**Background**

A restaurant operator wants a food-serving robot that carries dishes from the kitchen hatch to the tables. Guests should see a small waiter bringing their meal, not a trolley. The operator runs the robots and repairs them with its own staff. Routes are already laid: a magnetic floor strip 30 to 50 mm wide and 1.2 mm thick, with a 125 kHz card at each table.

**Goals**

- Carry one serving tray, 436 x 276 x 32 mm, with dishes: 5 kg.
- Offer the dishes 550 to 750 mm above the floor.
- Follow the strip at up to 0.6 m/s, stop at the table that staff have chosen, turn to the guests, speak, and leave once the tray is taken.
- Work 5 hours on a charge and be ready again within 2.5 hours.
- Let staff change batteries, wheels and drive electronics on site with hand tools, without taking the whole robot apart.

**Constraints**

- Aisles are 800 mm wide; keep 50 mm free on each side. Turning places are 1.5 m across.
- Height at most 1.2 m, so that staff see over it. Mass at most 45 kg empty, for a two-person lift.
- Floors are level tile, often wet, with edges of up to 3 mm.
- Stop from 0.6 m/s within 0.3 m, also when the supply fails. Staff must be able to stop it by hand, and to push it away when it is switched off.
- Stop before touching a person or chair in its path.
- Stay upright and undamaged when a guest leans on any part with 100 N.
- Spilt soup must not reach the electrics. Outer surfaces are wiped daily.
- 200 robots a year.

---

**A tray held out in front**

The first choice is where the tray goes. A shelf within the body would keep the load over the wheels and the robot short, but it reads as a trolley. I hold the tray out in two hands. The price is length: the tray's middle lies 400 mm ahead of the body's axis, and the whole robot is about 825 mm long.

Nothing in the brief needs a moving arm, so both arms are fixed. Between the hands I fix a stainless Gastronorm 1/1 pan, 530 x 325 x 55 mm. Its mouth of 500 x 295 mm takes the tray with about 30 mm for fingers at each end, and it catches spills. The tray stands in it on six rubber buffers, with the dishes at 613 mm. A sealed sensor in the pan's rear wall sees when the tray is gone.

The worst load on an arm is a guest leaning on a front corner: 100 N x 0.56 m = 56 N m at the shoulder. Half the payload, the pan and the arm itself add about 18 N m, so I design one shoulder for 75 N m. A plastic shell that carried this day after day would creep. The load therefore goes through metal inside:

- an aluminium forearm bar and wrist;
- a 3 mm steel arm plate, 75 mm deep and 59 mm between its bend reliefs (75,000 / 1,740 mm³ = 43 MPa);
- a turned aluminium stub;
- a welded frame of 20 mm square steel tube with 2 mm walls.

The crossbar twists at 75,000 / (2 x 316 x 2) = 59 MPa. About 150 N on the arm, 173 mm outside the side rail, also bends it at 150 x 173 / 690 mm³ = 38 MPa. Together that is 109 MPa, and S235 yields at 235 MPa; the frame's welds still have to be worked out. A folded 1.5 mm aluminium cover dresses each arm.

**Two motors that do not fit in line**

Two driven wheels and two front castors let the robot turn on the spot. A single castor would run on the guide strip, so I put two 180 mm apart, astride it.

Laden, the robot weighs 45 kg, or 441 N. Rolling takes about 10 N, and pulling away at 0.5 m/s² another 22 N. On 106 mm wheels that is 0.85 N m each. A 25 W gearmotor gives 1.47 N m rated, 3.2 N m peak and 150 rpm, or 0.83 m/s; travel is limited to 0.6 m/s.

Each motor with its gearhead is 148 mm long. Two in line need 296 mm of the 310 mm between the wheels, which leaves no room for bearings, and the gearheads would carry the robot. So I stagger the motors, one ahead of the axle and one behind, and drive each wheel through a 1:1 toothed belt. The axle runs in its own pair of 6201 bearings. With the whole robot on one wheel, the outer bearing sees 441 x 73 / 20 = 1,610 N, against a static rating of about 3 kN.

Four rigid wheels would leave one drive wheel light on uneven tile. Each drive therefore sits on a 4 mm steel rocker that moves 5.6 mm up and down at the wheel. Its spring gives 41 N at a lever of 190 mm, so 41 x 190 / 92 = 85 N at the wheel, plus the drive's own weight.

For stopping, a relay closes each motor on a 3.9 ohm resistor whenever it drops out. That brakes without any supply, where a powered brake would let the robot roll. The stop button on the back drops the same relay. A third position of the key switch opens the brake loops, so the robot can be pushed.

**A skirt that comes off with the arms in place**

At 200 a year I form the shells from ABS sheet, 3 mm on the body and 2.5 mm on head and hands. Hand-laid glass fibre would need more handwork on every piece, and injection tools of this size suit far larger numbers. Forming asks for draft: 2.6 degrees on the waist, 3 on the torso.

The skirt's upper opening is 384 mm and the torso is 434 mm wide, so a one-piece skirt could never lift off. I part it across the wheel arches. Each half slides off level after two screws. Behind the front half lie one battery and both motor drivers, with plugs and screws facing outward; behind the rear half lies the other battery. A wheel comes off with its hub after one axle screw, through an opening in the chassis made wide enough for it.

The chassis is 4 mm laser-cut steel, with two aluminium decks on turned pillars above it. Brackets are cut and bent sheet; axles, hubs and stubs are turned. The neck, the range sensor's holder and the pan's corner guards are sintered nylon, because a few hundred a year do not justify moulds. Motors, belts, bearings, castors, batteries, sensors, switches and the pan are bought.

**Power, leads and soup**

Two 12.8 V, 22 Ah lithium iron phosphate blocks in series hold 563 Wh. Five hours at 50 W use 250 Wh, which leaves room for ageing. Charging puts those 9.8 Ah back at 6 A in about 1.6 hours.

The power loom runs on top of the middle deck in saddles, clear of the rockers, and the head's leads climb a rear post. The controller stands under a drip hood, facing a service panel at the back. A foam strip closes the 2 mm gap between waist and skirt. The strip sensor hangs 25 mm above the floor ahead of the wheels, with the card reader on the axle line.

Assembly goes upward: drives, castors and floor sensors on the chassis, then decks, frame and batteries, then waist, skirt and torso, then arms and pan, and last the head on its collar. The final plugs go in through the service opening.

**Against the brief**

*Size and mass.* The arms are 649 mm across, which leaves 75 mm on each side of the aisle: met. Height is about 1,057 mm: met. A front corner of the pan swings 670 mm from the turning centre, a circle of 1.34 m: met. Mass is estimated at 40 kg: to be weighed.

*Service work.* The tray fits, and the dish height is met. Speed is met by calculation, as are running time and charging time. Following the strip, finding the table, turning, speaking and leaving are provided for and to be tested on a laid route. Batteries, wheels and drivers come out with arms and head in place: met. Changing a gearmotor in place still has to be proved.

*Stopping.* I estimate 0.19 m on dry and 0.23 m on wet tile from 0.6 m/s: to be tested. The stop button and freewheel are there: met. There is no holding brake, so the robot is for level floors only.

*Edges.* A 3 mm edge asks a 50 mm castor wheel for 0.54 of its load. With about 220 N on the castors that is 119 N, and the drives peak at 121 N. The robot takes the edge under way but not reliably from rest: partly missed. When an edge holds the robot, the controller backs it off by 0.2 m and takes the edge at 0.3 m/s: lifting 220 N by 3 mm costs 0.7 J, and 45 kg then carry 0.5 x 45 x 0.3² = 2.0 J. At 0.5 m/s² that speed needs 0.3² / (2 x 0.5) = 0.09 m; the rest lets the castors swing round. The routine stays locked until sensors watch the floor behind; till then the robot stops at the edge and asks aloud for staff. With about 220 N on the drive wheels, 119 N also asks for a friction of 0.54, more than wet tile can be relied on to give. A start on wet tile, where the wheels may spin unnoticed, has to be tested, and a sensor of the robot's real travel must be added to trigger the routine. At the bottom of its travel the rocker spring keeps only about 7 N, so grip is also poor in a hollow; a longer, softer spring must cure that before release.

*Obstacles.* An ultrasonic and an infrared sensor look forward from the body, about 350 mm behind the pan's front edge. The robot slows at a reading of 1.4 m and stops at 0.7 m. Straight ahead this is to be tested. The pan's corners and the hands lie outside the beams, and nothing looks sideways: missed there, and the robot could strike a person, so before release sensors must cover its full width ahead, the sweep of a turn and the floor behind it when it backs off an edge.

*Leaning guests.* Six fixed castors hang 3 mm above the floor to catch a tip, and two acetal skids stand behind. With 100 N on the middle of the pan's front edge, 100 x 0.32 + 49 x 0.16 = 40 N m act about the foremost wheels. The robot's 392 N must then lie 0.10 m behind them, and the batteries and drives see to that: by the castors' load it lies (220 x 0.23 - 49 x 0.45) / 392 = 0.07 m ahead of the axle, which is 0.22 m behind those wheels. On a front corner I estimate 140 N before it tips: to be tested.

From the shoulders upward the target is missed. At the head, a 100 N push 0.92 m up makes 92 N m and needs 0.235 m of stance, while the widest wheel stands at 0.219 m. I expect it to go over, when empty, at 70 to 90 N. Curing that means a wider skirt, among the chair legs, and it has to come before release: the robot must withstand 100 N at the head from every side, empty and laden. Damage to the shells at 100 N is to be tested.

*Spills.* Pan, seal and hood are in place; a soup test is still to be done. Whether the paint and the acrylic visor stand daily wiping has to be tried with the operator's own cleaner.

*Still to be changed.* The model does not yet have the wider skirt, the softer rocker springs or the added sensors.

design.py (build123d, millimetres) builds the pieces and their assembly, and ends with product, the parts list, where each made piece names the folder of its shop programs. Its other words: bodies: what moves as one, the first standing still; joins: how the copies of a body hold; joints: a tree, each at 0 in the pose drawn; loose: taken away before the rest moves; flexible: thin and springy; stops: copies that meet at the end of a range; couples: gears, screws, belts and cables; rolls: how it runs on the floor; springs: their two ends; cables: drawn only; order: each copy with the way it comes from, and how far; show: about six seconds of the product at work; along: threaded on before the wire is fixed; prop: only held or worked on; in_place: wound, tied or threaded where it sits; carries: the load of its use; yearly: how many are made in a year; spec: the ratings, loads, sizes and flows of such a product; drives: what moves each axis; tools: tool points with their payload. Part 1 of 4:

FILE: design.py
"""Tray-carrying restaurant robot. It faces -y; its left side is +x."""

import functools
import itertools
import math

from build123d import *


WALL = 3
SKIRT_ROWS = [(20, 260, 22), (60, 258, 21), (100, 255, 20), (140, 252, 17), (170, 248, 13), (191, 241, 8), (203, 230, 4), (209, 219, 2), (212, 209, 0)]  # height, radius, swell
SKIRT_LOBES = [0.85, 0.9, 1, 1, 0.7, 0.35, 0.1, 0, 0.15, 0.65, 1, 1.15, 0.7, 0.2, 0, 0, 0, 0, 0]  # share of the swell from front to back: the nose, then the wheel arch
SKIRT_TOP, SKIRT_STEPS = SKIRT_ROWS[-1][0], 16
SEAM_Y, SKIRT_SEAM, SKIRT_BORE, SKIRT_PAD_R = 40, 0.6, 384, 199  # the skirt parts near the crest of its wheel arches, and its flange rests on six buffers
CHEEK_X, CHEEK_Z, CHEEK_DRAFT, CHEEK_SCREWS = 273, 50, 5, 18  # flat on each arch for the skirt's screws
BRACKET_X, BRACKET_W, BRACKET_T, BRACKET_EDGE = 231, 36, 3, 9
WAIST_Z, FLANGE_BORE = 214, 356  # the waist stands on its own standoffs, just clear of the skirt
SEAL_R, SEAL = 195, (7, 3)  # the sponge strip that shuts that gap, width and free height: the skirt squeezes it by a third
BELT_Z, BELT_R, BELT_GAP = 450, 217, 1.5  # the gap between waist and torso takes up the heights of shells and frame
WAIST_DRAFT, TORSO_DRAFT, EDGE_R = 2.6, 3, 8
CREASE_Z, LEAN = 741, 10  # shoulder slope, collar and head lean forward together
SLOPE = [(213, -21), (180, 28), (140, 62)]  # arc of the shoulder slope: radius, height over the crease
RING_R, RING_Y, RING_TOP, RING_BORE = 154, -9, 75, 248
COLLAR_D, COLLAR_T, COLLAR_PCD, COLLAR_SCREWS = 328, 3, 278, 8
BAND_R, BAND_Z, BAND_H, BAND_T, BAND_ARC, BAND_SCREW_Z = 212.9, 444, 34, 1.5, 356, 456
SONAR_Z, SONAR_PITCH, SONAR_D, SONAR_DEPTH, SONAR_HOLES = 288, 27, 12, 12, (16, 42)
PROXIMITY_Z = 520
TORSO_FLOAT, STUB_GAP = 7, 2  # the lap band alone centres the torso: holes for the collar's screws, and room round the stubs
HATCH_Z, HATCH, HATCH_WINDOW, HATCH_T = 335, (206, 196), (170, 160), 1.5
HATCH_SCREWS = [(94, 89), (-94, 89), (30, -89), (-30, -89)]  # where the rolled panel lies on the tapered waist
VENT, VENT_PITCH, VENTS, SOCKET_Y = (4, 40), 14, 7, -45
CONTROLS_Z, CONTROLS_SPREAD, BUTTON_Z, DISPLAY_WINDOW = 650, 22, 695, (46, 27)  # rear controls

# ---- Head
HEAD_R, HEAD_WALL, HEAD_Z, HEAD_GAP = 135, 2.5, 104, 8  # centre and lower edge over the collar
VISOR_W, VISOR_CORNER, VISOR_TOP, VISOR_BOTTOM, VISOR_TIP_R = 244, 25, 111, -4, 4.5  # heights over the head's centre; the tips are rounded
VISOR_T, VISOR_LAP, VISOR_BACK = 2, 9, 42
HOOP_R, HOOP_W, HOOP_T, HOOP_ARC, CROWN_ANGLE, SEAM = 131.9, 24, 1.5, 240, 3, 0.4
NECK_R, NECK_RIM, NECK_PCD, NECK_LATITUDE, NECK_FLOOR = 85, 30, 132, -40, 11
NECK_CABLE, SPEAKER_Y, MIC_Y = (52, -5), 42, -72
EYE_X, EYE_Z, EYE_SIZE, EYE_DOT = 40, 137, 60, 7.6
EYE_HOLES, VOICE_HOLES, VOICE_Z = (110, 70), (52, 36), 62
MAST_Y, MAST_T, MAST_W, MAST_FOOT = -55, 2, 80, (30, -36)  # bracket in the head

# ---- Arms
SHOULDER_Z, STUB_D, STUB_RING, ARM_X = 687, 80, (82, 9), 246
STUB_X, STUB_BORE, STUB_FLOOR, STUB_HOLE = 170, 52, 8, 25
STUB_PCD, ARM_PCD, STUB_TAP, DOWEL_R, DOWEL_DEPTH = 38, 64, 14, 21, 9
ARM_R, ARM_FRONT, ARM_TOP, ARM_BOTTOM, KINK_TOP, KINK_BOTTOM = 43, -228, 684, 606, -125, -105
ARM_W, ARM_TAPER = 76, 3.3  # width at the shoulder, narrowing to the wrist
ARM_T, COVER_T, TAB_W, TAB_REACH, TAB_HOLE = 3, 1.5, 20, 18, 10
TAB_SLOPE, TAB_YS = 80, (-142, -205)
WRIST_X, WRIST_Z, WRIST_D, WRIST_FLANGE, WRIST_L = 281, 636, 38, (52, 7), 62
WRIST_CORNER = 3  # the front wall's round corners leave a small opening in each corner of the cover
WRIST_PLATE_T, WRIST_PCD, WRIST_TAP, WRIST_PILOT, PILOT_L = 6, 28, 12, 16, 3
FOREARM_D, FOREARM_TAPER, FOREARM_END, FLAT_Y, STUD_TAP = 28, 17, -416, -333, 12  # the wrist's end, in the hand
HAND_AXIS, HAND_W, HAND_DEEP, HAND_ENDS = (252, -388, 668), 65, 74, (87, 58)  # middle of the egg; its reach outward, down, back and forward
HAND_INNER, HAND_TOP, HAND_EDGE, HAND_WALL, RIM_NOTCH = 257, 31.5, 5, 2.5, (260, 14)  # the top is measured from the wrist's axis
KNUCKLE, KNUCKLE_DOME, KNUCKLE_R = (44, 1.5), (34, 12, 4.5), 22
HAND_SEAT, HAND_STEM, HAND_FLANGE = (16, 12.5), 12, (30, 3)  # flat on the forearm (length, height over the axis) and the spacer on it

# ---- Pan and load
PAN, PAN_DEPTH, PAN_RIM, PAN_LIP, PAN_T, PAN_DRAFT = (530, 325), 55, 15, 5, 0.8, 4  # EN 631 GN 1/1-55
PAN_Y, PAN_Z = -400, 655
PAN_SCREW_YS, PAN_SPACER_L = (-345, -408), 20
BUFFER, BUFFER_PITCH = (22, 10), (140, 130)  # six rubber buffers under the tray
TRAY_SENSOR_Z, TRAY_SENSOR_L, SENSOR_NUT_T, SENSOR_SEAL_T = 622, 30, 3, 1  # in the rear wall, level with the middle of the tray's side
TRIM_T, TRIM_W, TRIM_END, GUARD, GUARD_H = 1.2, 5, -447, 32, 14
TRAY, TRAY_CORNER, TRAY_H, TRAY_T = (436, 276), (32, 70), 32, 2
PLATE_AT, PLATE, PLATE_H = (-79, -388), (210, 214), 34
BOWL_AT, BOWL_R, BOWL_H = (86, -444), 58, 76

# ---- Chassis
CHASSIS_Z, CHASSIS_T = 70, 4
CHASSIS_OUTLINE = [(45, -266), (122, -240), (179, -194), (210, -130), (247, -50), (240, 112), (146, 204), (80, 232)]  # left half
AXLE_Y, TRACK, WHEEL_D, WHEEL_W = 50, 340, 106, 30
CASTOR_AT, CASTOR_D, CASTOR_TRAIL, CASTOR_HOLES = (90, -203), 50, 23, 48  # one either side of the guide strip
ANTI_TIP_AT = [(28, -242), (157, -166), (219, -32)]  # fixed castors under the nose, the front corners and the wheel arches
ANTI_TIP_H, ANTI_TIP_PLATE, ANTI_TIP_HOLES = 67, (52, 42, 2.5), (40, 28)  # they hang 3 over the floor, so that an edge meets a wheel first and is climbed in two steps
SKID_AT, SKID_Z, SKID_D, SKID_DOME, SKID_TAP = (138, 190), 12, 30, 18, 24  # two behind the drive wheels; their domes rise to the skirt's rim
BATTERY, BATTERY_Y, BATTERY_Z = (181, 77, 167), 171, 24  # the rear one stands in its cradle
BED_Y, BED_BUFFERS, STRAP_Y = -121, (130, 80), -100  # the front one lies on four buffers
END_STOP, END_STOP_T, END_STOP_HOLES, BED_PLAY = (100, 22, 30), 2, (56, 13), 0.5  # an angle at each end of it: width, foot and height; its screws' pitch and distance from the heel
BATTERY_POST, BOOT, PIGTAIL_D, PIGTAIL_RISE = (12, 6), (18, 20, 10), 3.5, 10  # the pigtail's leads leave their boots sideways and run over the battery's face
FUSE, FUSE_X, FUSE_DROP, LEAD_CLIP_AT = (32, 26, 18), 39, 7, ((-54, 0), (-45, 10))  # fuse holder beside the plus post; a clip for each pigtail's longer lead
CRADLE_T, CRADLE_FLANGE, CRADLE_HOLES, STRAP = 2, 26, (216, 56), (25, 1.2)
STRIP_Y, SENSOR_Z, SENSOR_H = -130, 25, 20
HANGER, HANGER_T, HANGER_FLANGE, HANGER_HOLES, SENSOR_HOLES = (110, 26), 2, 29, 160, 60  # the hanger's screws stand beyond the strip sensor's ends, where a straight driver reaches them from below
PILLAR_D, PILLAR_L, PILLAR_TAP, POST_X, PILLAR_U, FRONT_PILLAR = 14, 122, 16, 108, 126, (112, -150)
DECK_D, DECK_T, WAYS_Y, WAYS_PITCH = 436, 3, 20, 42
GROMMET, SMALL_GROMMET, TIGHT_GROMMET = (30, 24), (20, 15), (12, 3)  # hole and bore
GROMMET_GRIP, BOOT_GRIP = 1.2, 0.4  # how much the tight grommet is over its hole, and a terminal boot under its post
POWER_AT, POWER_WAYS = ((-10, -150), (-138, 133)), ((-10, -105), (-142, 78))  # under the deck: mouth of the front and rear battery's socket, and the grommet behind it
MOTOR_PLUG_YS, DRIVER_WAY = (78, -38), (160, -24)  # mouths of the left and right motor's socket; the grommet behind each driver
SADDLE, SADDLE_WALL, SADDLE_HOLE, LOOM_H = (14, 10), 1.5, 4.8, 14  # window of a wire saddle, and its middle over the deck
SADDLE_X, SADDLE_YS, POWER_RUN_Y = 76, (-70, 40), 2  # where the saddles hold the runs
TOP_PILLARS, TOP_DECK, TOP_Y, RADIO_AT = (156, 160), (184, 184), -40, (-40, -116)
SKIRT_SCREW_R, SKIRT_SCREW_ANGLE = 186, 35  # the screws that hold the waist
DRIVER, DRIVER_HOLES, DRIVER_AT, DRIVER_DROP = (60, 66), (52, 58), (126, -105), 45  # the drivers hang under the deck and face outward, behind the front skirt
DRIVER_BRACKET, DRIVER_BRACKET_T, DRIVER_BRACKET_HOLES = (72, 21, 83), 2, (32, 12)  # width, flange and height; its screws' pitch and distance from the heel
RESISTOR, RESISTOR_HOLES, RESISTOR_FOOT, RESISTOR_AT = (16, 50, 15), (21.4, 39.7), 2.5, (168, -112)  # aluminium-housed, 50 W; the chassis takes its heat
CONTROLLER, CONTROLLER_HOLES, BOARD_T, BOARD_CORNER, BOARD_STANDOFF = (144, 86), (134, 76), 1.6, 2, 10
HOOD, HOOD_T, HOOD_FOOT, CONTROLLER_Z = (176, 50, 102), 2, 24, 370  # width, roof and height of the wall that holds the controller toward the service opening
DRIVER_PLUGS, BRAKE_PITCH = {"Supply": (11, 7), "Motor": (-9, 7), "Brake": (-7, 19), "Signal": (0, -26)}, 3.96  # JST VH
PLUG_PITCHES, PLUG_GAP, PLUG_ROW = {"XH": 2.5, "PH": 2, "ZH": 1.5}, 8.5, 28  # JST series: XH alone carries 25.6 V, and no two sockets are alike
LOWER_PLUGS = {"Supply": ("XH", 2), "Charger": ("PH", 2), "Left encoder": ("PH", 4), "Left driver": ("ZH", 3), "Relay coil": ("XH", 5), "Strip sensor": ("XH", 4), "Card reader": ("PH", 6),
               "Right driver": ("ZH", 4), "Right encoder": ("PH", 5)}
UPPER_PLUGS = {"Stop": ("XH", 3), "Radio": ("ZH", 5), "Sonar": ("ZH", 7), "Proximity": ("PH", 7), "Tray sensor": ("PH", 3), "Display": ("ZH", 6), "Button": ("ZH", 8), "Head": ("PH", 8)}
RAIL_Y, RAIL_L, RAIL_HOLES = 105, 184, 150  # EN 60715 top-hat rail 35 x 7.5
RAIL_WIDTHS = {"Charge fuse": 18, "Charge diode": 18, "Fuse holder": 18, "Breaker": 18, "Relay": 27, "Converter": 35, "Plus terminal": 20, "Minus terminal": 20}
LINE_PLUGS = {"Power": (16, 8), "Motor": (14, 10), "Key lead": (20, 14), "Charge lead": (20, 8), "Head": (14, 10)}  # in-line connectors: width and thickness
LINE_PLUG_L, LINE_PLUG_NOSE, EAR, EAR_T = 16, 7, 8, 3  # the sockets under the deck are screwed on by two ears
TUBE, TUBE_WALL, POST_YS, FOOT_W, FOOT_T = 20, 2, (-50, 110), 30, 4
TIE_ZS, TIE_ROOM = (480, 620), 5
SHOULDER_PLATE, SPIDER_D, SPIDER_RIM, SPIDER_T = (68, 6), 292, 15, 3

# ---- Drive rocker: x outward, u along the robot from the axle, z up
ROCKER_X, ROCKER_T, PIVOT, ROCKER_SWING = 121, 4, (-92, 100), 3.5  # both wheels trail their pivots
TOE_U, TOE_Z, SEAT_W, SEAT_Z, SPRING_X = 112, 86.4, 28, 108, 142
ROCKER_TOP, ROCKER_TOP_W = 180, 88  # the edge over the gearhead
ROCKER_OUTLINE = [(-108, 114), (-108, 82), (-50, 82), (-31, 22), (31, 22), (50, TOE_Z)]
SPRING_D, SPRING_WIRE, SPRING_L, SPRING_FREE, SPRING_COILS, BUMP_Z = 17, 1.8, 40, 54, 10, 119.9
GUIDE_DS, GUIDE_HEAD, GUIDE_TAP = (8, 12, 20), 4, 11  # stem, stop and head
BLOCK, BLOCK_HOLES, BLOCK_TAP, BUSH_D = (37.8, 32, 38), (22, 18), 14, 14  # two screws on one diagonal, two dowels on the other
PIN_D, PIN_L, PIN_FLANGE, PIN_SPIGOT, PIN_TAP, PIN_HOLE, PIVOT_WASHER_T = 11.97, 43, (24, 3), 3, 16, 12, 4
BEARING_BORE, BEARING_D, BEARING_W, BEARING_SEAT = 12, 32, 10, 12.005  # 6201-2RS on a ground seat k5
HOUSING_X, HOUSING_D, HOUSING_PILOT, HOUSING_PCD, HOUSING_TAP = 89, 58, 39, 49, 11
HOUSING_LIP, LIP_BORE, HOUSING_BORE, CLIP_GROOVE, END_FLOAT = 3, 26, 32.01, (33.7, 1.3), 0.15  # the outer rings slide in a seat 32 H7; DIN 472 groove
AXLE_HEAD, AXLE_TAP, SPACER_D = (16, 3), 12, 17
KEY, KEY_XS, KEY_DEPTH = (4, 16), (143, 169), 2.5  # DIN 6885 A 4 x 4 x 16
HUB_D, HUB_FLANGE, HUB_PCD, HUB_KEYWAY = 25, (54, 8), 41, 1.8
BELT_PITCH, BELT_TEETH, BELT_W, PULLEY_TEETH, PULLEY_L = 5, 66, 10, 25, 23  # T5
MOTOR_U, GEARHEAD, GEARHEAD_PCD, MOTOR_OFFSET, MOTOR_D, MOTOR_L = 36, (80, 45), 94, 15, 60, 103

CLEAR = {3: 3.4, 4: 4.5, 5: 5.5, 6: 6.6, 8: 8.4}  # clearance holes
CLINCH = {3: 4.2, 4: 5.4}  # holes for self-clinching standoffs and nuts
BAND_PILOT, CROWN_PILOT = 2.7, 2.2  # for tapping screws of 3.5 and 2.9
SOCKET_HOLE = 20.2  # GX20 socket
DOWEL_L, DOWEL_HOLE = 12, 5.05  # dowel ISO 2338 5 x 12, and the hole that slides over it
LOW = (Align.CENTER, Align.CENTER, Align.MIN)
HIGH = (Align.CENTER, Align.CENTER, Align.MAX)
SIDES = (1, -1)


def sin(angle):
    return math.sin(math.radians(angle))


def cos(angle):
    return math.cos(math.radians(angle))


def tan(angle):
    return math.tan(math.radians(angle))


def circle(pcd, count, start=0):
    return [(pcd / 2 * cos(start + 360 * k / count), pcd / 2 * sin(start + 360 * k / count)) for k in range(count)]


def corners(size, x=0, y=0):
    return [(x + i * size[0] / 2, y + j * size[1] / 2) for i in SIDES for j in SIDES]


def row(widths, gap):
    """The middles of things of those widths that stand side by side about 0."""
    ends = itertools.accumulate(width + gap for width in widths.values())
    return {name: end - width / 2 - (sum(widths.values()) + (len(widths) + 1) * gap) / 2 for (name, width), end in zip(widths.items(), ends)}


def spots(points, z=0, frame=Location(), down=False):
    return [frame * Pos(x, y, z) * Rot(180 * down, 0, 0) for x, y in points]


def across(x, y, z):
    """A frame whose z points along +x, with its x along +y."""
    return Plane((x, y, z), (0, 1, 0), (1, 0, 0)).location


def waist_r(z):
    return BELT_R - (BELT_Z - z) * tan(WAIST_DRAFT)


def torso_r(z):
    return BELT_R - (z - BELT_Z) * tan(TORSO_DRAFT)


def on_body(angle, z):
    """A frame on the outside of waist or torso: z out of the wall, y upward."""
    radius, rise = (torso_r(z), TORSO_DRAFT) if z > BELT_Z else (waist_r(z), -WAIST_DRAFT)
    return Rot(0, 0, angle) * Pos(radius, 0, z) * Rot(0, -rise, 0) * across(0, 0, 0)


def under_deck(kind, x, y, facing):
    """The frame of a socket that is screwed under the middle deck, with its mouth forward (facing -1) or backward."""
    return Plane((x, y, DECK_Z - EAR_T - LINE_PLUGS[kind][1] / 2), (-facing, 0, 0), (0, facing, 0)).location


def ear_seats(kind):
    """Where the heads of such a socket's screws bear."""
    width, thickness = LINE_PLUGS[kind]
    return [Pos(side * (width + EAR) / 2, thickness / 2, -LINE_PLUG_L / 2) * Rot(90, 0, 0) for side in SIDES]


def sag(d, radius):
    """How far the rim of a nut stands off the middle of a hollow wall."""
    return d * d / 8 / radius


# ---- Sizes and frames that follow from those above
CHASSIS_TOP = CHASSIS_Z + CHASSIS_T
DECK_Z = CHASSIS_TOP + PILLAR_L
DECK_TOP = DECK_Z + DECK_T
TOP_DECK_Z = DECK_TOP + PILLAR_L
TOP_DECK_TOP = TOP_DECK_Z + DECK_T
POST_Z = DECK_TOP + FOOT_T
POST_L = SHOULDER_Z - 1.5 * TUBE - POST_Z
SIDE_RAIL_L = POST_YS[1] - POST_YS[0] + TUBE
CROSSBAR_L = 2 * (STUB_X - SHOULDER_PLATE[1])
STUB_L = ARM_X - STUB_X
ARM_INSET = COVER_T + 0.2
AXLE_Z = WHEEL_D / 2
BELT_C = (BELT_TEETH - PULLEY_TEETH) * BELT_PITCH / 2
BELT_ANGLE = math.degrees(math.acos(MOTOR_U / BELT_C))
SHAFT_Z = AXLE_Z + BELT_C * sin(BELT_ANGLE)
ROCKER_FACE = ROCKER_X + ROCKER_T
BEARING_X = HOUSING_X + HOUSING_LIP
PULLEY_X = BEARING_X + 4 * BEARING_W
HUB_X = PULLEY_X + PULLEY_L
HUB_L = (TRACK + WHEEL_W) / 2 - HUB_X
AXLE_L = HUB_X + HUB_L - 0.5 - BEARING_X
SPRING_U = TOE_U - SEAT_W / 2
BLOCK_X = ROCKER_FACE + (PIN_FLANGE[1] + PIN_L - BLOCK[0]) / 2
CLIP_X = BEARING_X + 3 * BEARING_W + END_FLOAT
BED_H = CHASSIS_T + BUFFER[1]
HOOD_Y = TOP_Y + TOP_DECK[1] / 2
SKID_RISE = SKID_DOME - math.sqrt(SKID_DOME ** 2 - SKID_D ** 2 / 4)
GUIDE_L = SEAT_Z + SPRING_L - CHASSIS_TOP
ARM_RISE = math.degrees(math.atan2(SHOULDER_Z - ARM_TOP, -KINK_TOP) + math.asin(ARM_R / math.hypot(KINK_TOP, SHOULDER_Z - ARM_TOP)))
ARM_UNDER = math.degrees(math.atan2(SHOULDER_Z - ARM_BOTTOM, -KINK_BOTTOM) - math.asin(ARM_R / math.hypot(KINK_BOTTOM, SHOULDER_Z - ARM_BOTTOM)))
WALL_GAP = (WRIST_X - PAN[0] / 2 + PAN_RIM + (PAN_Z - WRIST_Z) * tan(PAN_DRAFT)) * cos(PAN_DRAFT)
FOREARM_FLAT = WALL_GAP - PAN_T - PAN_SPACER_L
PAN_FLOOR = PAN_Z - PAN_DEPTH + PAN_T
TRAY_Z = PAN_FLOOR + BUFFER[1]
HAND_SPACER_L = HAND_TOP - HAND_WALL - HAND_SEAT[1]
HEAD_INNER = HEAD_R - HEAD_WALL
VISOR_R = HEAD_INNER - 0.05
HATCH_R = waist_r(HATCH_Z + HATCH[1] / 2) / cos(WAIST_DRAFT)

CREASE = Pos(0, 0, CREASE_Z) * Rot(LEAN, 0, 0)
TORSO_TOP = CREASE * Pos(0, (RING_Y + RING_TOP * sin(LEAN)) / cos(LEAN), RING_TOP)
NECK = TORSO_TOP * Pos(0, 0, COLLAR_T)
HEAD = NECK * Pos(0, 0, HEAD_Z)
NECK_TUBE_L = TORSO_TOP.position.Z - (WALL + SPIDER_T) / cos(LEAN) - RING_Y * tan(LEAN) - SHOULDER_Z - TUBE / 2
DRIVES = [Pos(0, AXLE_Y, 0) * Rot(0, 0, turn) for turn in (0, 180)]  # the motors lie staggered, the left behind the axle and the right ahead of it
PINS = [Plane((0, AXLE_Y + PIVOT[0], PIVOT[1]), (0, side, 0), (side, 0, 0)).location for side in SIDES]
AXLE = Pos(0, 0, AXLE_Z) * Rot(BELT_ANGLE + 90 + 180 / PULLEY_TEETH, 0, 0) * across(0, 0, 0)
SHAFT = Pos(0, MOTOR_U, SHAFT_Z) * Rot(BELT_ANGLE + 90, 0, 0) * across(0, 0, 0)
MOTOR = across(ROCKER_X, MOTOR_U, SHAFT_Z - MOTOR_OFFSET)
BATTERIES = [Pos(0, BED_Y + BATTERY[2] / 2, CHASSIS_Z + BED_H + BATTERY[1] / 2) * Rot(90, 0, 0), Pos(0, BATTERY_Y, BATTERY_Z)]
END_STOPS = [Pos(0, BED_Y, CHASSIS_TOP) * Rot(0, 0, turn) * Pos(0, BATTERY[2] / 2 + BED_PLAY, 0) for turn in (0, 180)]
TAILS = (-1, 1)  # the side on which the left and the right motor's tail lies, and with it its socket, driver and brake resistor
DRIVER_BRACKETS = [Pos(side * DRIVER_AT[0], DRIVER_AT[1], DECK_Z) * Rot(0, 0, 90 - 90 * side) for side in TAILS]
DRIVER_WALL = across(0, 0, -DRIVER_DROP)
DRIVERS = [bracket * DRIVER_WALL * Pos(0, 0, BOARD_STANDOFF) for bracket in DRIVER_BRACKETS]
RESISTORS = [Pos(side * RESISTOR_AT[0], RESISTOR_AT[1], CHASSIS_TOP) for side in TAILS]
POWER_PLUGS = [under_deck("Power", x, y, facing) for (x, y), facing in zip(POWER_AT, (-1, 1))]
MOTOR_PLUGS = [under_deck("Motor", side * WAYS_PITCH, y, -side) for side, y in zip(TAILS, MOTOR_PLUG_YS)]
SOCKET_SEATS = [at * ear for kind, plugs in (("Power", POWER_PLUGS), ("Motor", MOTOR_PLUGS)) for at in plugs for ear in ear_seats(kind)]
MAIN_BOARD = Pos(0, HOOD_Y + BOARD_STANDOFF, CONTROLLER_Z) * Rot(-90, 0, 0)
CASTORS = [Pos(side * CASTOR_AT[0], CASTOR_AT[1], CHASSIS_Z) * Rot(0, 0, -90) for side in SIDES]
BRACKETS = [Pos(0, SEAM_Y, 0) * Rot(0, 0, turn) for turn in (0, 180)]
CHEEK = Pos(CHEEK_X, 0, CHEEK_Z) * Rot(0, -CHEEK_DRAFT, 0) * across(0, 0, 0)
CHEEK_HOLES = [(side * CHEEK_SCREWS / 2, 0) for side in SIDES]
CHEEK_SEATS = [at for bracket in BRACKETS for at in spots(CHEEK_HOLES, frame=bracket * CHEEK)]
SHOULDERS = [Rot(0, 0, turn) * across(STUB_X, 0, SHOULDER_Z) for turn in (0, 180)]
WRISTS = [Plane((side * WRIST_X, ARM_FRONT, WRIST_Z), (side * cos(PAN_DRAFT), 0, -sin(PAN_DRAFT)), (0, -1, 0)).location for side in SIDES]
SONAR = on_body(-90, SONAR_Z)
PROXIMITY = on_body(-90, PROXIMITY_Z)
HATCH_AT = on_body(90, HATCH_Z)
KEY_AT, DISPLAY_AT, STOP_AT = (on_body(90 + k * CONTROLS_SPREAD, CONTROLS_Z) for k in (-1, 0, 1))
BUTTON_AT = on_body(90, BUTTON_Z)
SOCKET_AT = HATCH_AT * Pos(0, SOCKET_Y, HATCH_T)
MAST_FRONT = Plane((0, MAST_Y, 0), (1, 0, 0), (0, -1, 0)).location
MAST_BACK = Plane((0, MAST_Y + MAST_T, 0), (-1, 0, 0), (0, 1, 0)).location
EYES, VOICE = NECK * MAST_FRONT * Pos(0, EYE_Z, 6), NECK * MAST_BACK * Pos(0, VOICE_Z, 6)
CROWN = Rot(-CROWN_ANGLE, 0, 0) * Pos(0, 0, HEAD_R)
HEAD_SEATS = [Rot(0, 0, turn) * Rot(0, 90 - NECK_LATITUDE, 0) * Pos(0, 0, HEAD_R) for turn in (-45, -135, 45, 135)]
BAND_SEATS = [on_body(turn, BAND_SCREW_Z) for turn in (45, 135, 225, 315)]
HATCH_SEATS = [Pos(0, y, -HATCH_R) * Rot(0, math.degrees(x / HATCH_R), 0) * Pos(0, 0, HATCH_R) for x, y in HATCH_SCREWS]
HATCH_INSERTS = [HATCH_AT * at * Pos(0, 0, sag(2 * x, HATCH_R) - sag(2 * x, waist_r(HATCH_Z + y))) for at, (x, y) in zip(HATCH_SEATS, HATCH_SCREWS)]

FRAME_PILLARS = corners((2 * POST_X, 2 * PILLAR_U), 0, AXLE_Y)
FRONT_PILLARS = [(side * FRONT_PILLAR[0], FRONT_PILLAR[1]) for side in SIDES]
UPPER_PILLARS = corners(TOP_PILLARS, 0, TOP_Y)
ANTI_TIPS = [(side * x, y) for x, y in ANTI_TIP_AT for side in SIDES]
ANTI_TIP_SCREWS = [point for x, y in ANTI_TIPS for point in corners(ANTI_TIP_HOLES, x, y)]
SKIDS = [(side * SKID_AT[0], SKID_AT[1]) for side in SIDES]
END_STOP_SCREWS = [(side * END_STOP_HOLES[0] / 2, BED_Y + end * (BATTERY[2] / 2 + BED_PLAY + END_STOP_HOLES[1])) for end in SIDES for side in SIDES]
RESISTOR_FEET = [(k * RESISTOR_HOLES[0] / 2, k * RESISTOR_HOLES[1] / 2) for k in SIDES]
RESISTOR_SCREWS = [(side * RESISTOR_AT[0] + x, RESISTOR_AT[1] + y) for side in TAILS for x, y in RESISTOR_FEET]
CASTOR_SCREWS = [point for side in SIDES for point in corners((CASTOR_HOLES, CASTOR_HOLES), side * CASTOR_AT[0], CASTOR_AT[1])]
CRADLE_SCREWS = corners(CRADLE_HOLES, 0, BATTERY_Y)
BRACKET_SCREWS = corners((2 * BRACKET_X, CHEEK_SCREWS), 0, SEAM_Y)
FLOOR_SENSORS = [(0, STRIP_Y), (0, AXLE_Y)]
DECK_WAYS = [*[(k * WAYS_PITCH, WAYS_Y) for k in (-1, 0, 1)], *POWER_WAYS, *[(side * DRIVER_WAY[0], DRIVER_WAY[1]) for side in TAILS]]
SADDLES = {**{(x, y): 0 for (x, _), y in zip(POWER_WAYS, SADDLE_YS)}, (-SADDLE_X, POWER_RUN_Y): 90, **{(side * SADDLE_X, DRIVER_WAY[1]): 90 for side in TAILS}}  # place: turn
SOCKET_SCREWS = [(at.position.X, at.position.Y) for at in SOCKET_SEATS]
HANGER_SCREWS = [(side * HANGER_HOLES / 2, y) for _, y in FLOOR_SENSORS for side in SIDES]
SENSOR_SCREWS = [(side * SENSOR_HOLES / 2, y) for _, y in FLOOR_SENSORS for side in SIDES]
BLOCKS = [(side * (BLOCK_X + BLOCK[0] / 2), AXLE_Y + PIVOT[0]) for side in SIDES]
BLOCK_SCREWS, BLOCK_DOWELS = ([(k * BLOCK_HOLES[0] / 2, k * way * BLOCK_HOLES[1] / 2) for k in SIDES] for way in SIDES)
PIVOT_SCREWS, PIVOT_DOWELS = ([(x + u, y + v) for x, y in BLOCKS for u, v in holes] for holes in (BLOCK_SCREWS, BLOCK_DOWELS))
GUIDES = [(side * SPRING_X, AXLE_Y + SPRING_U) for side in SIDES]
SKIRT_SCREWS = corners((2 * SKIRT_SCREW_R * cos(SKIRT_SCREW_ANGLE), 2 * SKIRT_SCREW_R * sin(SKIRT_SCREW_ANGLE)))
SKIRT_PADS = circle(2 * SKIRT_PAD_R, 4, 45) + [(side * math.sqrt(SKIRT_PAD_R ** 2 - SEAM_Y ** 2), SEAM_Y) for side in SIDES]  # the last two shut the flange's seam from below
RAIL_SCREWS = [(side * RAIL_HOLES / 2, RAIL_Y) for side in SIDES]
RAIL_XS = row(RAIL_WIDTHS, 1)
DRIVER_BRACKET_NUTS = [(DRIVER_BRACKET_HOLES[1], k * DRIVER_BRACKET_HOLES[0] / 2) for k in SIDES]
DRIVER_BRACKET_SCREWS = [(side * (DRIVER_AT[0] + x), DRIVER_AT[1] + y) for side in TAILS for x, y in DRIVER_BRACKET_NUTS]
HOOD_SCREWS, FRONT_DECK_SCREWS = UPPER_PILLARS[::2], UPPER_PILLARS[1::2]
HOOD_STANDOFFS = spots(corners(CONTROLLER_HOLES), -BOARD_STANDOFF, MAIN_BOARD)
CONTROLLER_PLUGS = {name: (x, side * PLUG_ROW) for side, plugs in zip(SIDES, (LOWER_PLUGS, UPPER_PLUGS))
                    for name, x in row({name: (poles - 1) * PLUG_PITCHES[series] for name, (series, poles) in plugs.items()}, PLUG_GAP).items()}
MAST_SCREWS = [(side * MAST_FOOT[0], MAST_FOOT[1]) for side in SIDES]
STUB_DOWEL, ARM_DOWEL = (0, DOWEL_R), (0, ARM_PCD / 2)


def on_pan_wall(wrist, y):
    """A frame on the inside of the pan's side wall, z pointing out through it to the wrist's axis."""
    return wrist * Pos(-WALL_GAP, 0, ARM_FRONT - y) * Rot(0, 90, 0)


def arm_tabs(side=1):
    """Frames on the outside of an arm's cover at its screws, z out of the cover."""
    places = [(KINK_TOP + TAB_SLOPE * cos(ARM_RISE), ARM_TOP + TAB_SLOPE * sin(ARM_RISE), ARM_RISE), *[(y, z, turn) for z, turn in ((ARM_TOP, 0), (ARM_BOTTOM, 180)) for y in TAB_YS]]
    return [Pos(side * (ARM_X + TAB_HOLE), y, z) * Rot(turn, 0, 0) for y, z, turn in places]


BUFFERS = [(i * BUFFER_PITCH[0], PAN_Y + j * BUFFER_PITCH[1] / 2) for i in (-1, 0, 1) for j in SIDES]
PAN_SEATS = [on_pan_wall(wrist, y) for wrist in WRISTS for y in PAN_SCREW_YS]
TRAY_SENSOR = Pos(0, PAN_Y + PAN[1] / 2 - PAN_RIM - (PAN_Z - TRAY_SENSOR_Z) * tan(PAN_DRAFT), TRAY_SENSOR_Z) * Rot(-90 - PAN_DRAFT, 0, 0)  # on the inside of the wall, z out through it
TRAY_LEAD_AT = on_body(-90, TRAY_SENSOR_Z + 2)  # the lead rises into the torso, so that drips run off it
KNUCKLES = [wrist * Pos(0, side * HAND_TOP, ARM_FRONT - HAND_AXIS[1]) * Rot(-90 * side, 0, 0) for side, wrist in zip(SIDES, WRISTS)]
ARM_SIDE = Pos(ARM_X + ARM_W, 0, 0) * Rot(0, 0, -ARM_TAPER) * across(0, 0, 0)


# ======== Sketches that several pieces use
def profile(points, plane=Plane.XZ, rounds=()):
    """A polygon; rounds lists (index of a corner, radius)."""
    with BuildSketch(plane) as sketch:
        Polygon(*points, align=None)
        for index, radius in rounds:
            fillet(sketch.vertices().sort_by_distance(Vector(points[index]))[0], radius)
    return sketch.sketch


def hat(width, depth, flange, t, plane):
    """Section of a sheet channel with outward flanges: floor on 0, the flanges' far face at depth, inner radii t."""
    half = [(width / 2 + t, 0), (width / 2 + t, depth - t), (width / 2 + t + flange, depth - t), (width / 2 + t + flange, depth), (width / 2, depth), (width / 2, t)]
    radii = {0: 2 * t, 1: t, 4: 2 * t, 5: t}
    return profile(half + [(-x, y) for x, y in reversed(half)], plane, [(k, r) for i, r in radii.items() for k in (i, 11 - i)])


def elbow(leg, back, t, plane):
    """Section of a right-angle bend: outer corner at the origin, one leg along +x, the other down -y."""
    return profile([(0, 0), (0, -back), (t, -back), (t, -t), (leg, -t), (leg, 0)], plane, [(0, 2 * t), (3, t)])


def hoop_section(radius, t, arc, middle, plane=Plane.XY):
    """An open ring of that outer radius, centred on the angle middle."""
    with BuildSketch(plane) as sketch:
        with BuildLine():
            outer, inner = (CenterArc((0, 0), r, middle - arc / 2, arc) for r in (radius, radius - t))
            Line(outer @ 0, inner @ 0)
            Line(outer @ 1, inner @ 1)
        make_face()
    return sketch.sketch


def plate_sketch(size, radius, holes, d, y=0):
    with BuildSketch() as sketch:
        with Locations((0, y)):
            RectangleRounded(*size, radius)
        with Locations(*holes):
            Circle(d / 2, mode=Mode.SUBTRACT)
    return sketch.sketch


# ======== Shells
def skirt_section(z, radius, swell):
    lobes = SKIRT_LOBES[:0:-1] + SKIRT_LOBES[:-1]
    with BuildSketch(Plane.XY.offset(z)) as section:
        with BuildLine():
            Spline(*[(Rot(0, 0, 360 * k / len(lobes)) * Pos(0, radius + swell * share)).position for k, share in enumerate(lobes)], periodic=True)
        make_face()
    return section.sketch


@functools.cache
def skirt_body(inset, past=0):
    """The skirt's outside with its two flat cheeks, or with inset the room in it, which runs past the rim."""
    line, rows = Edge.make_spline([(radius, swell, z) for z, radius, swell in SKIRT_ROWS]), []
    for k in range(SKIRT_STEPS + 1):
        point, way = line @ (k / SKIRT_STEPS), line % (k / SKIRT_STEPS)
        height = {0: point.Z - past, SKIRT_STEPS: SKIRT_TOP - inset}.get(k, point.Z + inset * way.X)
        rows.append((height, point.X - inset * way.Z, point.Y))
    with BuildPart() as body:
        loft([skirt_section(*sizes) for sizes in rows])
        for bracket in BRACKETS:
            split(bisect_by=Plane(bracket * CHEEK).offset(-inset), keep=Keep.BOTTOM)
    return body.part


def make_skirt(side=-1):
    """The front (side -1) or rear half. Each slides off level after two screws, and opens the drives and a battery."""
    with BuildPart() as skirt:
        add(skirt_body(0))
        add(skirt_body(WALL, 1), mode=Mode.SUBTRACT)
        with Locations((0, 0, SKIRT_TOP)):
            Cylinder(SKIRT_BORE / 2, 4 * WALL, mode=Mode.SUBTRACT)
        with Locations(*CHEEK_SEATS):
            Cylinder(CLEAR[4] / 2, 4 * WALL, mode=Mode.SUBTRACT)
        split(bisect_by=Plane((0, SEAM_Y + side * SKIRT_SEAM / 2, 0), z_dir=(0, side, 0)))
    return skirt.part


def make_skirt_bracket():
    """Its foot lies on the chassis; its leg lies behind the skirt's seam."""
    heel, top = BRACKET_X - BRACKET_EDGE, CHASSIS_TOP + BRACKET_T
    outer, inner = (CHEEK_X - (depth + (z - CHEEK_Z) * sin(CHEEK_DRAFT)) / cos(CHEEK_DRAFT) for depth, z in ((WALL, top), (WALL + BRACKET_T, CHASSIS_TOP)))
    tips = [(CHEEK * Pos(0, -BRACKET_EDGE, -depth)).position for depth in (WALL + BRACKET_T, WALL)]
    section = [(heel, CHASSIS_TOP), (inner, CHASSIS_TOP), *[(tip.X, tip.Z) for tip in tips], (outer, top), (heel, top)]
    with BuildPart() as bracket:
        extrude(profile(section, rounds=[(1, BRACKET_T), (4, 2 * BRACKET_T)]), BRACKET_W / 2, both=True)
        with Locations(*[(BRACKET_X, y, top) for y, _ in CHEEK_HOLES]):
            Hole(CLEAR[4] / 2, BRACKET_T)
        with Locations(*spots(CHEEK_HOLES, -WALL, CHEEK)):
            Hole(2, BRACKET_T)
    return bracket.part


@functools.cache
def waist_body(inset, past=0):
    floor, top = WAIST_Z + inset, BELT_Z - BELT_GAP + past
    with BuildPart() as body:
        revolve(profile([(0, floor), (waist_r(floor) - inset, floor), (waist_r(top) - inset, top), (0, top)], rounds=[(1, EDGE_R - inset)]), Axis.Z)
    return body.part


def make_waist():
    with BuildPart() as waist:
        add(waist_body(0))
        add(waist_body(WALL, 5), mode=Mode.SUBTRACT)
        with BuildSketch(Plane.XY.offset(WAIST_Z)):
            Circle(FLANGE_BORE / 2)
            with Locations(*SKIRT_SCREWS):
                Circle(CLEAR[4] / 2)
        extrude(amount=2 * WALL, both=True, mode=Mode.SUBTRACT)
        with BuildSketch(Plane.XZ):  # service opening
            with Locations((0, HATCH_Z)):
                RectangleRounded(*HATCH_WINDOW, EDGE_R)
        extrude(amount=-BELT_R, mode=Mode.SUBTRACT)
        with Locations(*HATCH_INSERTS):
            Cylinder(2, 4 * WALL, mode=Mode.SUBTRACT)
        with Locations(*spots([(0, k * SONAR_PITCH / 2) for k in SIDES], frame=SONAR)):
            Cylinder(SONAR_D / 2 + 0.5, 4 * WALL, mode=Mode.SUBTRACT)
    return waist.part


@functools.cache
def torso_body(inset, past=0):
    """Barrel, leaning shoulder slope and collar ring; with inset the room in them."""
    bottom, top = BELT_Z - past, CREASE_Z + 2 * RING_TOP
    with BuildPart() as ring:
        with Locations((0, RING_Y, CREASE_Z - 30)):
            Cone(RING_R - inset + 105 * tan(TORSO_DRAFT), RING_R - inset - 45 * tan(TORSO_DRAFT), 150, align=LOW)
        split(bisect_by=Plane(TORSO_TOP).offset(-inset), keep=Keep.BOTTOM)
        fillet(ring.faces().filter_by(GeomType.PLANE).sort_by(Axis.Z)[-1].edges(), EDGE_R - inset)
    arc = Edge.make_three_point_arc(*SLOPE)
    slope = [arc.arc_center + (Vector(point) - arc.arc_center) * (1 - inset / arc.radius) for point in SLOPE]
    with BuildPart() as above:
        with BuildSketch(Plane.XZ):
            with BuildLine():
                ThreePointArc(*slope)
                Polyline(slope[2], (0, slope[2].Y), (0, 200), (300, 200), (300, slope[0].Y), slope[0])
            make_face()
        revolve(axis=Axis.Z)
    with BuildPart() as body:
        revolve(profile([(0, bottom), (torso_r(bottom) - inset, bottom), (torso_r(top) - inset, top), (0, top)]), Axis.Z)
        add(CREASE * Rot(0, 0, 90) * above.part, mode=Mode.SUBTRACT)
        add(ring.part)
    return body.part


def make_torso():
    with BuildPart() as torso:
        add(torso_body(0))
        add(torso_body(WALL, 5), mode=Mode.SUBTRACT)
        with Locations((0, RING_Y, CREASE_Z)):
            Cylinder(RING_BORE / 2, 2 * RING_TOP, align=LOW, mode=Mode.SUBTRACT)
        with Locations(across(0, 0, SHOULDER_Z)):
            Cylinder(STUB_D / 2 + STUB_GAP, 3 * BELT_R, mode=Mode.SUBTRACT)
        for d, seats in TORSO_HOLES:
            with Locations(*seats):
                Cylinder(d / 2, 4 * WALL, mode=Mode.SUBTRACT)
        with BuildSketch(Plane.XZ):
            with Locations((0, CONTROLS_Z)):
                RectangleRounded(*DISPLAY_WINDOW, 2)
        extrude(amount=-BELT_R, mode=Mode.SUBTRACT)
    return torso.part


TORSO_HOLES = [(TORSO_FLOAT, spots(circle(COLLAR_PCD, COLLAR_SCREWS), frame=TORSO_TOP)), (4.5, BAND_SEATS), (22.3, [KEY_AT, STOP_AT]), (19.2, [BUTTON_AT]), (18.2, [PROXIMITY]),
               (TIGHT_GROMMET[0], [TRAY_LEAD_AT])]


def make_lap_band():
    with BuildPart() as band:
        extrude(hoop_section(BAND_R, BAND_T, BAND_ARC, -90, Plane.XY.offset(BAND_Z)), BAND_H / 2, both=True)
        with Locations(*BAND_SEATS):
            Cylinder(BAND_PILOT / 2, 6 * WALL, mode=Mode.SUBTRACT)
    return band.part


def make_rear_panel():
    with BuildPart() as panel:
        extrude(hoop_section(HATCH_R + HATCH_T, HATCH_T, math.degrees(HATCH[0] / HATCH_R), 90, Plane((0, 0, -HATCH_R), (1, 0, 0), (0, -1, 0))), HATCH[1] / 2, both=True)
        fillet(panel.edges().group_by(SortBy.LENGTH)[0], EDGE_R)
        with Locations(*HATCH_SEATS):
            Cylinder(CLEAR[3] / 2, 4 * WALL, mode=Mode.SUBTRACT)
        with Locations((0, SOCKET_Y, 0)):
            Cylinder(SOCKET_HOLE / 2, 4 * WALL, mode=Mode.SUBTRACT)
        for k in range(VENTS):
            with BuildSketch(Pos(0, -SOCKET_Y, -HATCH_R) * Rot(0, math.degrees((k - VENTS // 2) * VENT_PITCH / HATCH_R), 0) * Pos(0, 0, HATCH_R)):
                SlotOverall(VENT[1], VENT[0], rotation=90)
            extrude(amount=WALL, both=True, mode=Mode.SUBTRACT)
    return panel.part


def make_sonar_holder():
    with BuildPart() as holder:
        with BuildSketch(Plane.XY.offset(-SONAR_DEPTH)):
            RectangleRounded(SONAR_HOLES[0] + 12, SONAR_HOLES[1] + 12, 4)
            with GridLocations(0, SONAR_PITCH, 1, 2):
                Circle(SONAR_D / 2 + 0.3, mode=Mode.SUBTRACT)
        extrude(amount=SONAR_DEPTH)
        add(SONAR.inverse() * waist_body(WALL + 0.02), mode=Mode.INTERSECT)
        with Locations(*spots(corners(SONAR_HOLES), -SONAR_DEPTH)):
            Cylinder(0.85, 6.5, align=LOW, mode=Mode.SUBTRACT)
    return holder.part


def make_collar():
    with BuildPart() as collar:
        with BuildSketch():
            Circle(COLLAR_D / 2)
            with Locations(*circle(NECK_PCD, 4, 45)):
                Circle(CLEAR[4] / 2, mode=Mode.SUBTRACT)
            with Locations(NECK_CABLE):
                Circle(GROMMET[0] / 2, mode=Mode.SUBTRACT)
        extrude(amount=COLLAR_T)
        with Locations(*spots(circle(COLLAR_PCD, COLLAR_SCREWS), COLLAR_T)):
            CounterSinkHole(CLEAR[3] / 2, SCREW_HEADS["ISO10642"][3][0] / 2, counter_sink_angle=90)
    return collar.part


# ======== Head
def ball_half(outer, inner, side):
    """Half a hollow ball, on the -y (side -1) or +y side of its centre."""
    with BuildPart() as half:
        with BuildSketch():
            Circle(outer)
            Circle(inner, mode=Mode.SUBTRACT)
            Rectangle(outer, outer, align=(Align.MIN, Align.MIN if side > 0 else Align.MAX), mode=Mode.INTERSECT)
        revolve(axis=Axis.Y)
    return half.part


def visor_outline():
    with BuildSketch() as outline:
        with BuildLine():
            for height in (VISOR_TOP, VISOR_BOTTOM):
                ThreePointArc((-VISOR_W / 2, VISOR_CORNER), (0, height), (VISOR_W / 2, VISOR_CORNER))
        make_face()
        fillet(outline.vertices(), VISOR_TIP_R)
    return outline.sketch


def make_head_half(side):
    """The face (side -1), with the visor's window, or the back of the head."""
    with BuildPart() as half:
        add(ball_half(HEAD_R, HEAD_INNER, side))
        split(bisect_by=Plane.XY.offset(HEAD_GAP - HEAD_Z))
        split(bisect_by=Plane((0, side * SEAM / 2, 0), z_dir=(0, side, 0)))
        with Locations(*(HEAD_SEATS[:2] if side < 0 else [*HEAD_SEATS[2:], CROWN])):
            Cylinder(CLEAR[3] / 2, 4 * WALL, mode=Mode.SUBTRACT)
        if side < 0:
            extrude(Plane.XZ * visor_outline(), HEAD_R + 1, dir=(0, -1, 0), mode=Mode.SUBTRACT)
    return half.part


def make_head_front():
    return make_head_half(-1)


def make_head_back():
    return make_head_half(1)


def make_visor():
    with BuildPart() as visor:
        add(ball_half(VISOR_R, VISOR_R - VISOR_T, -1))
        split(bisect_by=Plane.XZ.offset(VISOR_BACK))
        split(bisect_by=Plane.XY.offset(VISOR_BOTTOM - VISOR_LAP))
    return visor.part


def make_head_hoop():
    with BuildPart() as hoop:
        extrude(hoop_section(HOOP_R, HOOP_T, HOOP_ARC, 90, Plane.XZ), HOOP_W / 2, both=True)
        with Locations(CROWN):
            Cylinder(CROWN_PILOT / 2, 6 * WALL, mode=Mode.SUBTRACT)
    return hoop.part


def make_neck():
    with BuildPart() as neck:
        with BuildSketch(Plane.XZ):  # dish that the head's halves close on
            with Locations((0, HEAD_Z)):
                Circle(HEAD_INNER)
                Circle(HEAD_INNER - WALL, mode=Mode.SUBTRACT)
            with Locations((0, HEAD_GAP)):
                Rectangle(HEAD_R, NECK_FLOOR - HEAD_GAP, align=Align.MIN)
                Rectangle(HEAD_R, NECK_RIM - HEAD_GAP, align=Align.MIN, mode=Mode.INTERSECT)
            with Locations((0, HEAD_Z)):
                Circle(HEAD_INNER, mode=Mode.INTERSECT)
        revolve(axis=Axis.Z)
        with BuildSketch():  # plinth, open in front and behind for microphone and speaker
            Circle(NECK_R)
            Circle(NECK_R - WALL, mode=Mode.SUBTRACT)
            Rectangle(40, 2 * NECK_R, mode=Mode.SUBTRACT)
            with Locations(*circle(NECK_PCD, 4, 45), *MAST_SCREWS):
                Circle(5.5)
        extrude(amount=HEAD_GAP)
        with Locations((0, SPEAKER_Y, NECK_FLOOR)):
            Cylinder(31, 3, align=LOW)
            Cylinder(28.7, 3, align=LOW, mode=Mode.SUBTRACT)
            Hole(25)
        with Locations((0, MIC_Y, NECK_FLOOR)):
            Cylinder(7, 4, align=LOW)
            Cylinder(4.95, 4, align=LOW, mode=Mode.SUBTRACT)
            Hole(3)
        with Locations((*NECK_CABLE, 0)):
            Hole(10)
        with Locations(*spots(circle(NECK_PCD, 4, 45)), *spots(MAST_SCREWS, NECK_FLOOR, down=True)):
            Cylinder(2.5, 8, align=LOW, mode=Mode.SUBTRACT)
        with Locations(*[Pos(0, 0, HEAD_Z) * at * Pos(0, 0, -HEAD_WALL) for at in HEAD_SEATS]):
            with Locations((0, 0, -1)):
                Cylinder(4.5, 8, align=HIGH)
            Cylinder(2, 15, mode=Mode.SUBTRACT)
    return neck.part

def make_head_bracket():
    top = EYE_Z + EYE_HOLES[1] / 2 + 7
    with BuildPart() as bracket:
        extrude(elbow(MAST_FOOT[1] + 9 - MAST_Y, 4 * MAST_T, MAST_T, Plane((0, MAST_Y, NECK_FLOOR), (0, 1, 0), (-1, 0, 0))), MAST_W / 2, both=True)
        with BuildSketch(MAST_FRONT):
            with Locations((0, NECK_FLOOR + 2 * MAST_T)):
                Rectangle(MAST_W, EYE_Z - NECK_FLOOR, align=(Align.CENTER, Align.MIN))
            with Locations((0, EYE_Z)):
                RectangleRounded(EYE_HOLES[0] + 14, 2 * (top - EYE_Z), 6)
                RectangleRounded(70, 44, 8, mode=Mode.SUBTRACT)
            with Locations(*corners(EYE_HOLES, 0, EYE_Z), *corners(VOICE_HOLES, 0, VOICE_Z)):
                Circle(CLINCH[3] / 2, mode=Mode.SUBTRACT)
        extrude(amount=-MAST_T)
        with Locations(*spots(MAST_SCREWS, NECK_FLOOR)):
            Cylinder(CLEAR[4] / 2, 4 * MAST_T, mode=Mode.SUBTRACT)
    return bracket.part


# ======== Arms
def make_shoulder_stub():
    r, ring, start = STUB_D / 2, STUB_RING[0] / 2, STUB_L - STUB_RING[1]
    with BuildPart() as stub:
        revolve(profile([(0, 0), (r - 1, 0), (r, 1), (r, start - 1), (ring, start), (ring, STUB_L - 0.5), (ring - 0.5, STUB_L), (STUB_BORE / 2, STUB_L), (STUB_BORE / 2, STUB_FLOOR), (0, STUB_FLOOR)]), Axis.Z)
        for d, points in ((CLEAR[6], circle(STUB_PCD, 4, 45)), (5.1, [STUB_DOWEL]), (STUB_HOLE, [(0, 0)])):
            with Locations(*spots(points)):
                Cylinder(d / 2, STUB_FLOOR, align=LOW, mode=Mode.SUBTRACT)
        with Locations(*spots(circle(ARM_PCD, 4, 45), STUB_L)):
            Hole(2.5, STUB_TAP)
        with Locations((*ARM_DOWEL, STUB_L)):
            Hole(2.5, DOWEL_DEPTH)
    return stub.part


def arm_outline(inset, front=ARM_FRONT):
    """The arm from the side, drawn in y and z."""
    top, under = (-ARM_R * sin(ARM_RISE), SHOULDER_Z + ARM_R * cos(ARM_RISE)), (ARM_R * sin(ARM_UNDER), SHOULDER_Z - ARM_R * cos(ARM_UNDER))
    with BuildSketch() as outline:
        with BuildLine():
            Polyline(top, (KINK_TOP, ARM_TOP), (2 * ARM_FRONT, ARM_TOP), (2 * ARM_FRONT, ARM_BOTTOM), (KINK_BOTTOM, ARM_BOTTOM), under)
            ThreePointArc(under, (ARM_R, SHOULDER_Z), top)
        make_face()
        fillet(outline.vertices().sort_by_distance((KINK_TOP, ARM_TOP))[0], 2 * COVER_T)
        fillet(outline.vertices().sort_by_distance((KINK_BOTTOM, ARM_BOTTOM))[0], 3 * COVER_T)
        if inset:
            offset(amount=-inset, kind=Kind.INTERSECTION)
        split(bisect_by=Plane.YZ.offset(front))
    return outline.sketch


def make_arm_plate(side):
    """The arm's inner wall, which carries the cover on five tabs."""
    tabs = [at * Pos(-TAB_HOLE, 0, -COVER_T) for at in arm_tabs()]
    with BuildPart() as plate:
        extrude(Plane.YZ.offset(ARM_X) * arm_outline(ARM_INSET, ARM_FRONT + WRIST_PLATE_T), ARM_T, dir=(1, 0, 0))
        with Locations(*tabs):
            Box(4 * ARM_T, TAB_W + 2 * ARM_T, 2 * (2 * ARM_T + 2), mode=Mode.SUBTRACT)  # bend reliefs
        for at in tabs:
            extrude(elbow(TAB_REACH, 3 * ARM_T, ARM_T, Plane(at * Rot(90, 0, 0))), TAB_W / 2, both=True)
        with Locations(*[at * Pos(0, 0, -COVER_T) for at in arm_tabs()]):
            Cylinder(1.5, ARM_T, align=HIGH, mode=Mode.SUBTRACT)
        for d, points in ((CLEAR[5], circle(ARM_PCD, 4, 45)), (5.2, [ARM_DOWEL]), (30, [(0, 0)])):
            with Locations(*spots(points, STUB_L, SHOULDERS[0])):
                Cylinder(d / 2, ARM_T, align=LOW, mode=Mode.SUBTRACT)
        if side < 0:
            mirror(about=Plane.YZ, mode=Mode.REPLACE)
    return plate.part


def make_wrist_plate():
    """The arm's front wall, welded to the arm plate. The wrist's axis is the origin; the right arm takes it turned over."""
    with BuildPart() as plate:
        with BuildSketch():
            with Locations((ARM_X - WRIST_X, ARM_BOTTOM + ARM_INSET - WRIST_Z)):
                RectangleRounded(WRIST_X - ARM_X + WRIST_FLANGE[0] / 2, ARM_TOP - ARM_BOTTOM - 2 * ARM_INSET, WRIST_CORNER, align=Align.MIN)
            Circle(WRIST_PILOT / 2 + 0.15, mode=Mode.SUBTRACT)
        extrude(amount=WRIST_PLATE_T / 2, both=True)
        with Locations(*circle(WRIST_PCD, 4, 45 - PAN_DRAFT)):
            Hole(CLEAR[4] / 2)
    return plate.part


def make_arm_cover(side):
    """One strip, folded at elbow and rolled round the shoulder."""
    with BuildPart() as cover:
        with BuildSketch(Plane.YZ.offset(ARM_X)):
            add(arm_outline(0))
            add(arm_outline(COVER_T, ARM_FRONT - 1), mode=Mode.SUBTRACT)
        extrude(amount=2 * ARM_W)
        split(bisect_by=Plane(ARM_SIDE), keep=Keep.BOTTOM)
        with Locations(*arm_tabs()):
            Hole(CLEAR[3] / 2, 2 * COVER_T)
        if side < 0:
            mirror(about=Plane.YZ, mode=Mode.REPLACE)
    return cover.part


def make_arm_side():
    with BuildPart() as wall:
        extrude(arm_outline(COVER_T + 0.15), COVER_T / 2, both=True)
    return wall.part


def make_wrist():
    """Flange, wrist and the forearm bar in the hand, whose flat carries the pan's spacers. Either side takes the same piece."""
    flange, r, bar, end = WRIST_FLANGE[0] / 2, WRIST_D / 2, FOREARM_D / 2, ARM_FRONT - FOREARM_END
    with BuildPart() as wrist:
        revolve(profile([(0, -PILOT_L), (WRIST_PILOT / 2 - 0.5, -PILOT_L), (WRIST_PILOT / 2, 0.5 - PILOT_L), (WRIST_PILOT / 2, 0), (flange, 0), (flange, WRIST_FLANGE[1] - 1), (flange - 1, WRIST_FLANGE[1]),
                         (r, WRIST_FLANGE[1]), (r, WRIST_L), (bar, WRIST_L + FOREARM_TAPER), (bar, end - 2), (bar - 2, end), (0, end)], rounds=[(7, 3)]), Axis.Z)
        with Locations(*spots(circle(WRIST_PCD, 4, 45))):
            Cylinder(2, WRIST_TAP, align=LOW, mode=Mode.SUBTRACT)
        with Locations((-FOREARM_FLAT, 0, ARM_FRONT - FLAT_Y)):
            Box(bar, FOREARM_D, end, align=(Align.MAX, Align.CENTER, Align.MIN), mode=Mode.SUBTRACT)
        with Locations(*[Pos(-FOREARM_FLAT, 0, ARM_FRONT - y) * Rot(0, -90, 0) for y in PAN_SCREW_YS]):
            Hole(3, STUD_TAP)
        with Locations((0, 0, ARM_FRONT - HAND_AXIS[1])):
            Cylinder(2, WRIST_D, rotation=(90, 0, 0), mode=Mode.SUBTRACT)
            with GridLocations(0, 2 * HAND_SEAT[1] + bar, 1, 2):
                Box(FOREARM_D, bar, HAND_SEAT[0], mode=Mode.SUBTRACT)
    return wrist.part


@functools.cache
def hand_body(inset, past=0):
    """A quarter of an egg that lies along the left arm, flat on top; with inset the room in it."""
    with BuildPart() as egg:
        with BuildSketch():
            for reach, edge in zip(HAND_ENDS, (Align.MIN, Align.MAX)):
                with BuildSketch():
                    Ellipse(HAND_W - inset, reach - inset)
                    Rectangle(HAND_W, reach, align=(Align.MAX, edge), mode=Mode.INTERSECT)
        revolve(axis=Axis.Y)
        scale(by=(1, 1, (HAND_DEEP - inset) / (HAND_W - inset)), about=(0, 0, 0))
    top = Plane(KNUCKLES[0]).offset(-inset)
    with BuildPart() as body:
        add(Pos(*HAND_AXIS) * egg.part)
        split(bisect_by=top, keep=Keep.BOTTOM)
        split(bisect_by=Plane.YZ.offset(HAND_INNER - past))
        fillet(body.faces().filter_by(GeomType.PLANE).sort_by(Axis.Z)[-1].edges().filter_by(GeomType.LINE, reverse=True), HAND_EDGE - inset)
    return body.part


def hand_holes(side=1):
    """Frame, diameter and depth of the ways for the wrist and the pan's rim, and of the knuckle's screw hole."""
    behind = Plane.XZ.offset(-HAND_AXIS[1] - HAND_ENDS[0] - 1).reverse().location
    return [(Pos(side * WRIST_X, 0, WRIST_Z) * behind, FOREARM_D + 1, HAND_ENDS[0]), (Pos(side * RIM_NOTCH[0], 0, PAN_Z - PAN_LIP / 2) * behind, RIM_NOTCH[1], sum(HAND_ENDS) + 8), (KNUCKLES[side < 0], CLEAR[4], 2 * HAND_WALL)]


def make_hand(side):
    """A cover round the forearm bar, open toward the pan."""
    with BuildPart() as hand:
        add(hand_body(0))
        add(hand_body(HAND_WALL, 1), mode=Mode.SUBTRACT)
        for at, d, depth in hand_holes():
            with Locations(at * Pos(0, 0, 1)):
                Cylinder(d / 2, depth + 1, align=HIGH, mode=Mode.SUBTRACT)
        if side < 0:
            mirror(about=Plane.YZ, mode=Mode.REPLACE)
    return hand.part


def make_hand_spacer():
    """Its flange, on z = 0, lies under the hand's top."""
    with BuildPart() as spacer:
        Cylinder(HAND_FLANGE[0] / 2, HAND_FLANGE[1], align=LOW)
        Cylinder(HAND_STEM / 2, HAND_SPACER_L, align=LOW)
        Hole(CLEAR[4] / 2)
    return spacer.part


def make_knuckle():
    (d, rim), (dome, crown, height) = KNUCKLE, KNUCKLE_DOME
    with BuildPart() as knuckle:
        with BuildSketch(Plane.XZ):
            with BuildLine():
                Polyline((crown / 2, height), (0, height), (0, 0), (d / 2, 0), (d / 2, rim - 0.5), (d / 2 - 0.5, rim), (dome / 2, rim))
                RadiusArc((crown / 2, height), (dome / 2, rim), KNUCKLE_R)
            make_face()
        revolve(axis=Axis.Z)
        with Locations((0, 0, height)):
            CounterSinkHole(CLEAR[4] / 2, SCREW_HEADS["ISO10642"][4][0] / 2, counter_sink_angle=90)
    return knuckle.part


def trim_section():
    """A U that grips the pan's rim: x inward from the pan's edge, y up from the rim's top."""
    t = TRIM_T
    return [(-t, t), (-t, -PAN_LIP - t), (TRIM_W - t, -PAN_LIP - t), (TRIM_W - t, -PAN_LIP), (0, -PAN_LIP), (0, 0), (TRIM_W - t, 0), (TRIM_W - t, t)]


FRONT_TRIM_L = PAN[0] - 2 * GUARD
SIDE_TRIM_L = TRIM_END - PAN_Y + PAN[1] / 2 - GUARD


def make_trim(length):
    with BuildPart() as trim:
        extrude(profile(trim_section(), Plane.XY), length / 2, both=True)
    return trim.part
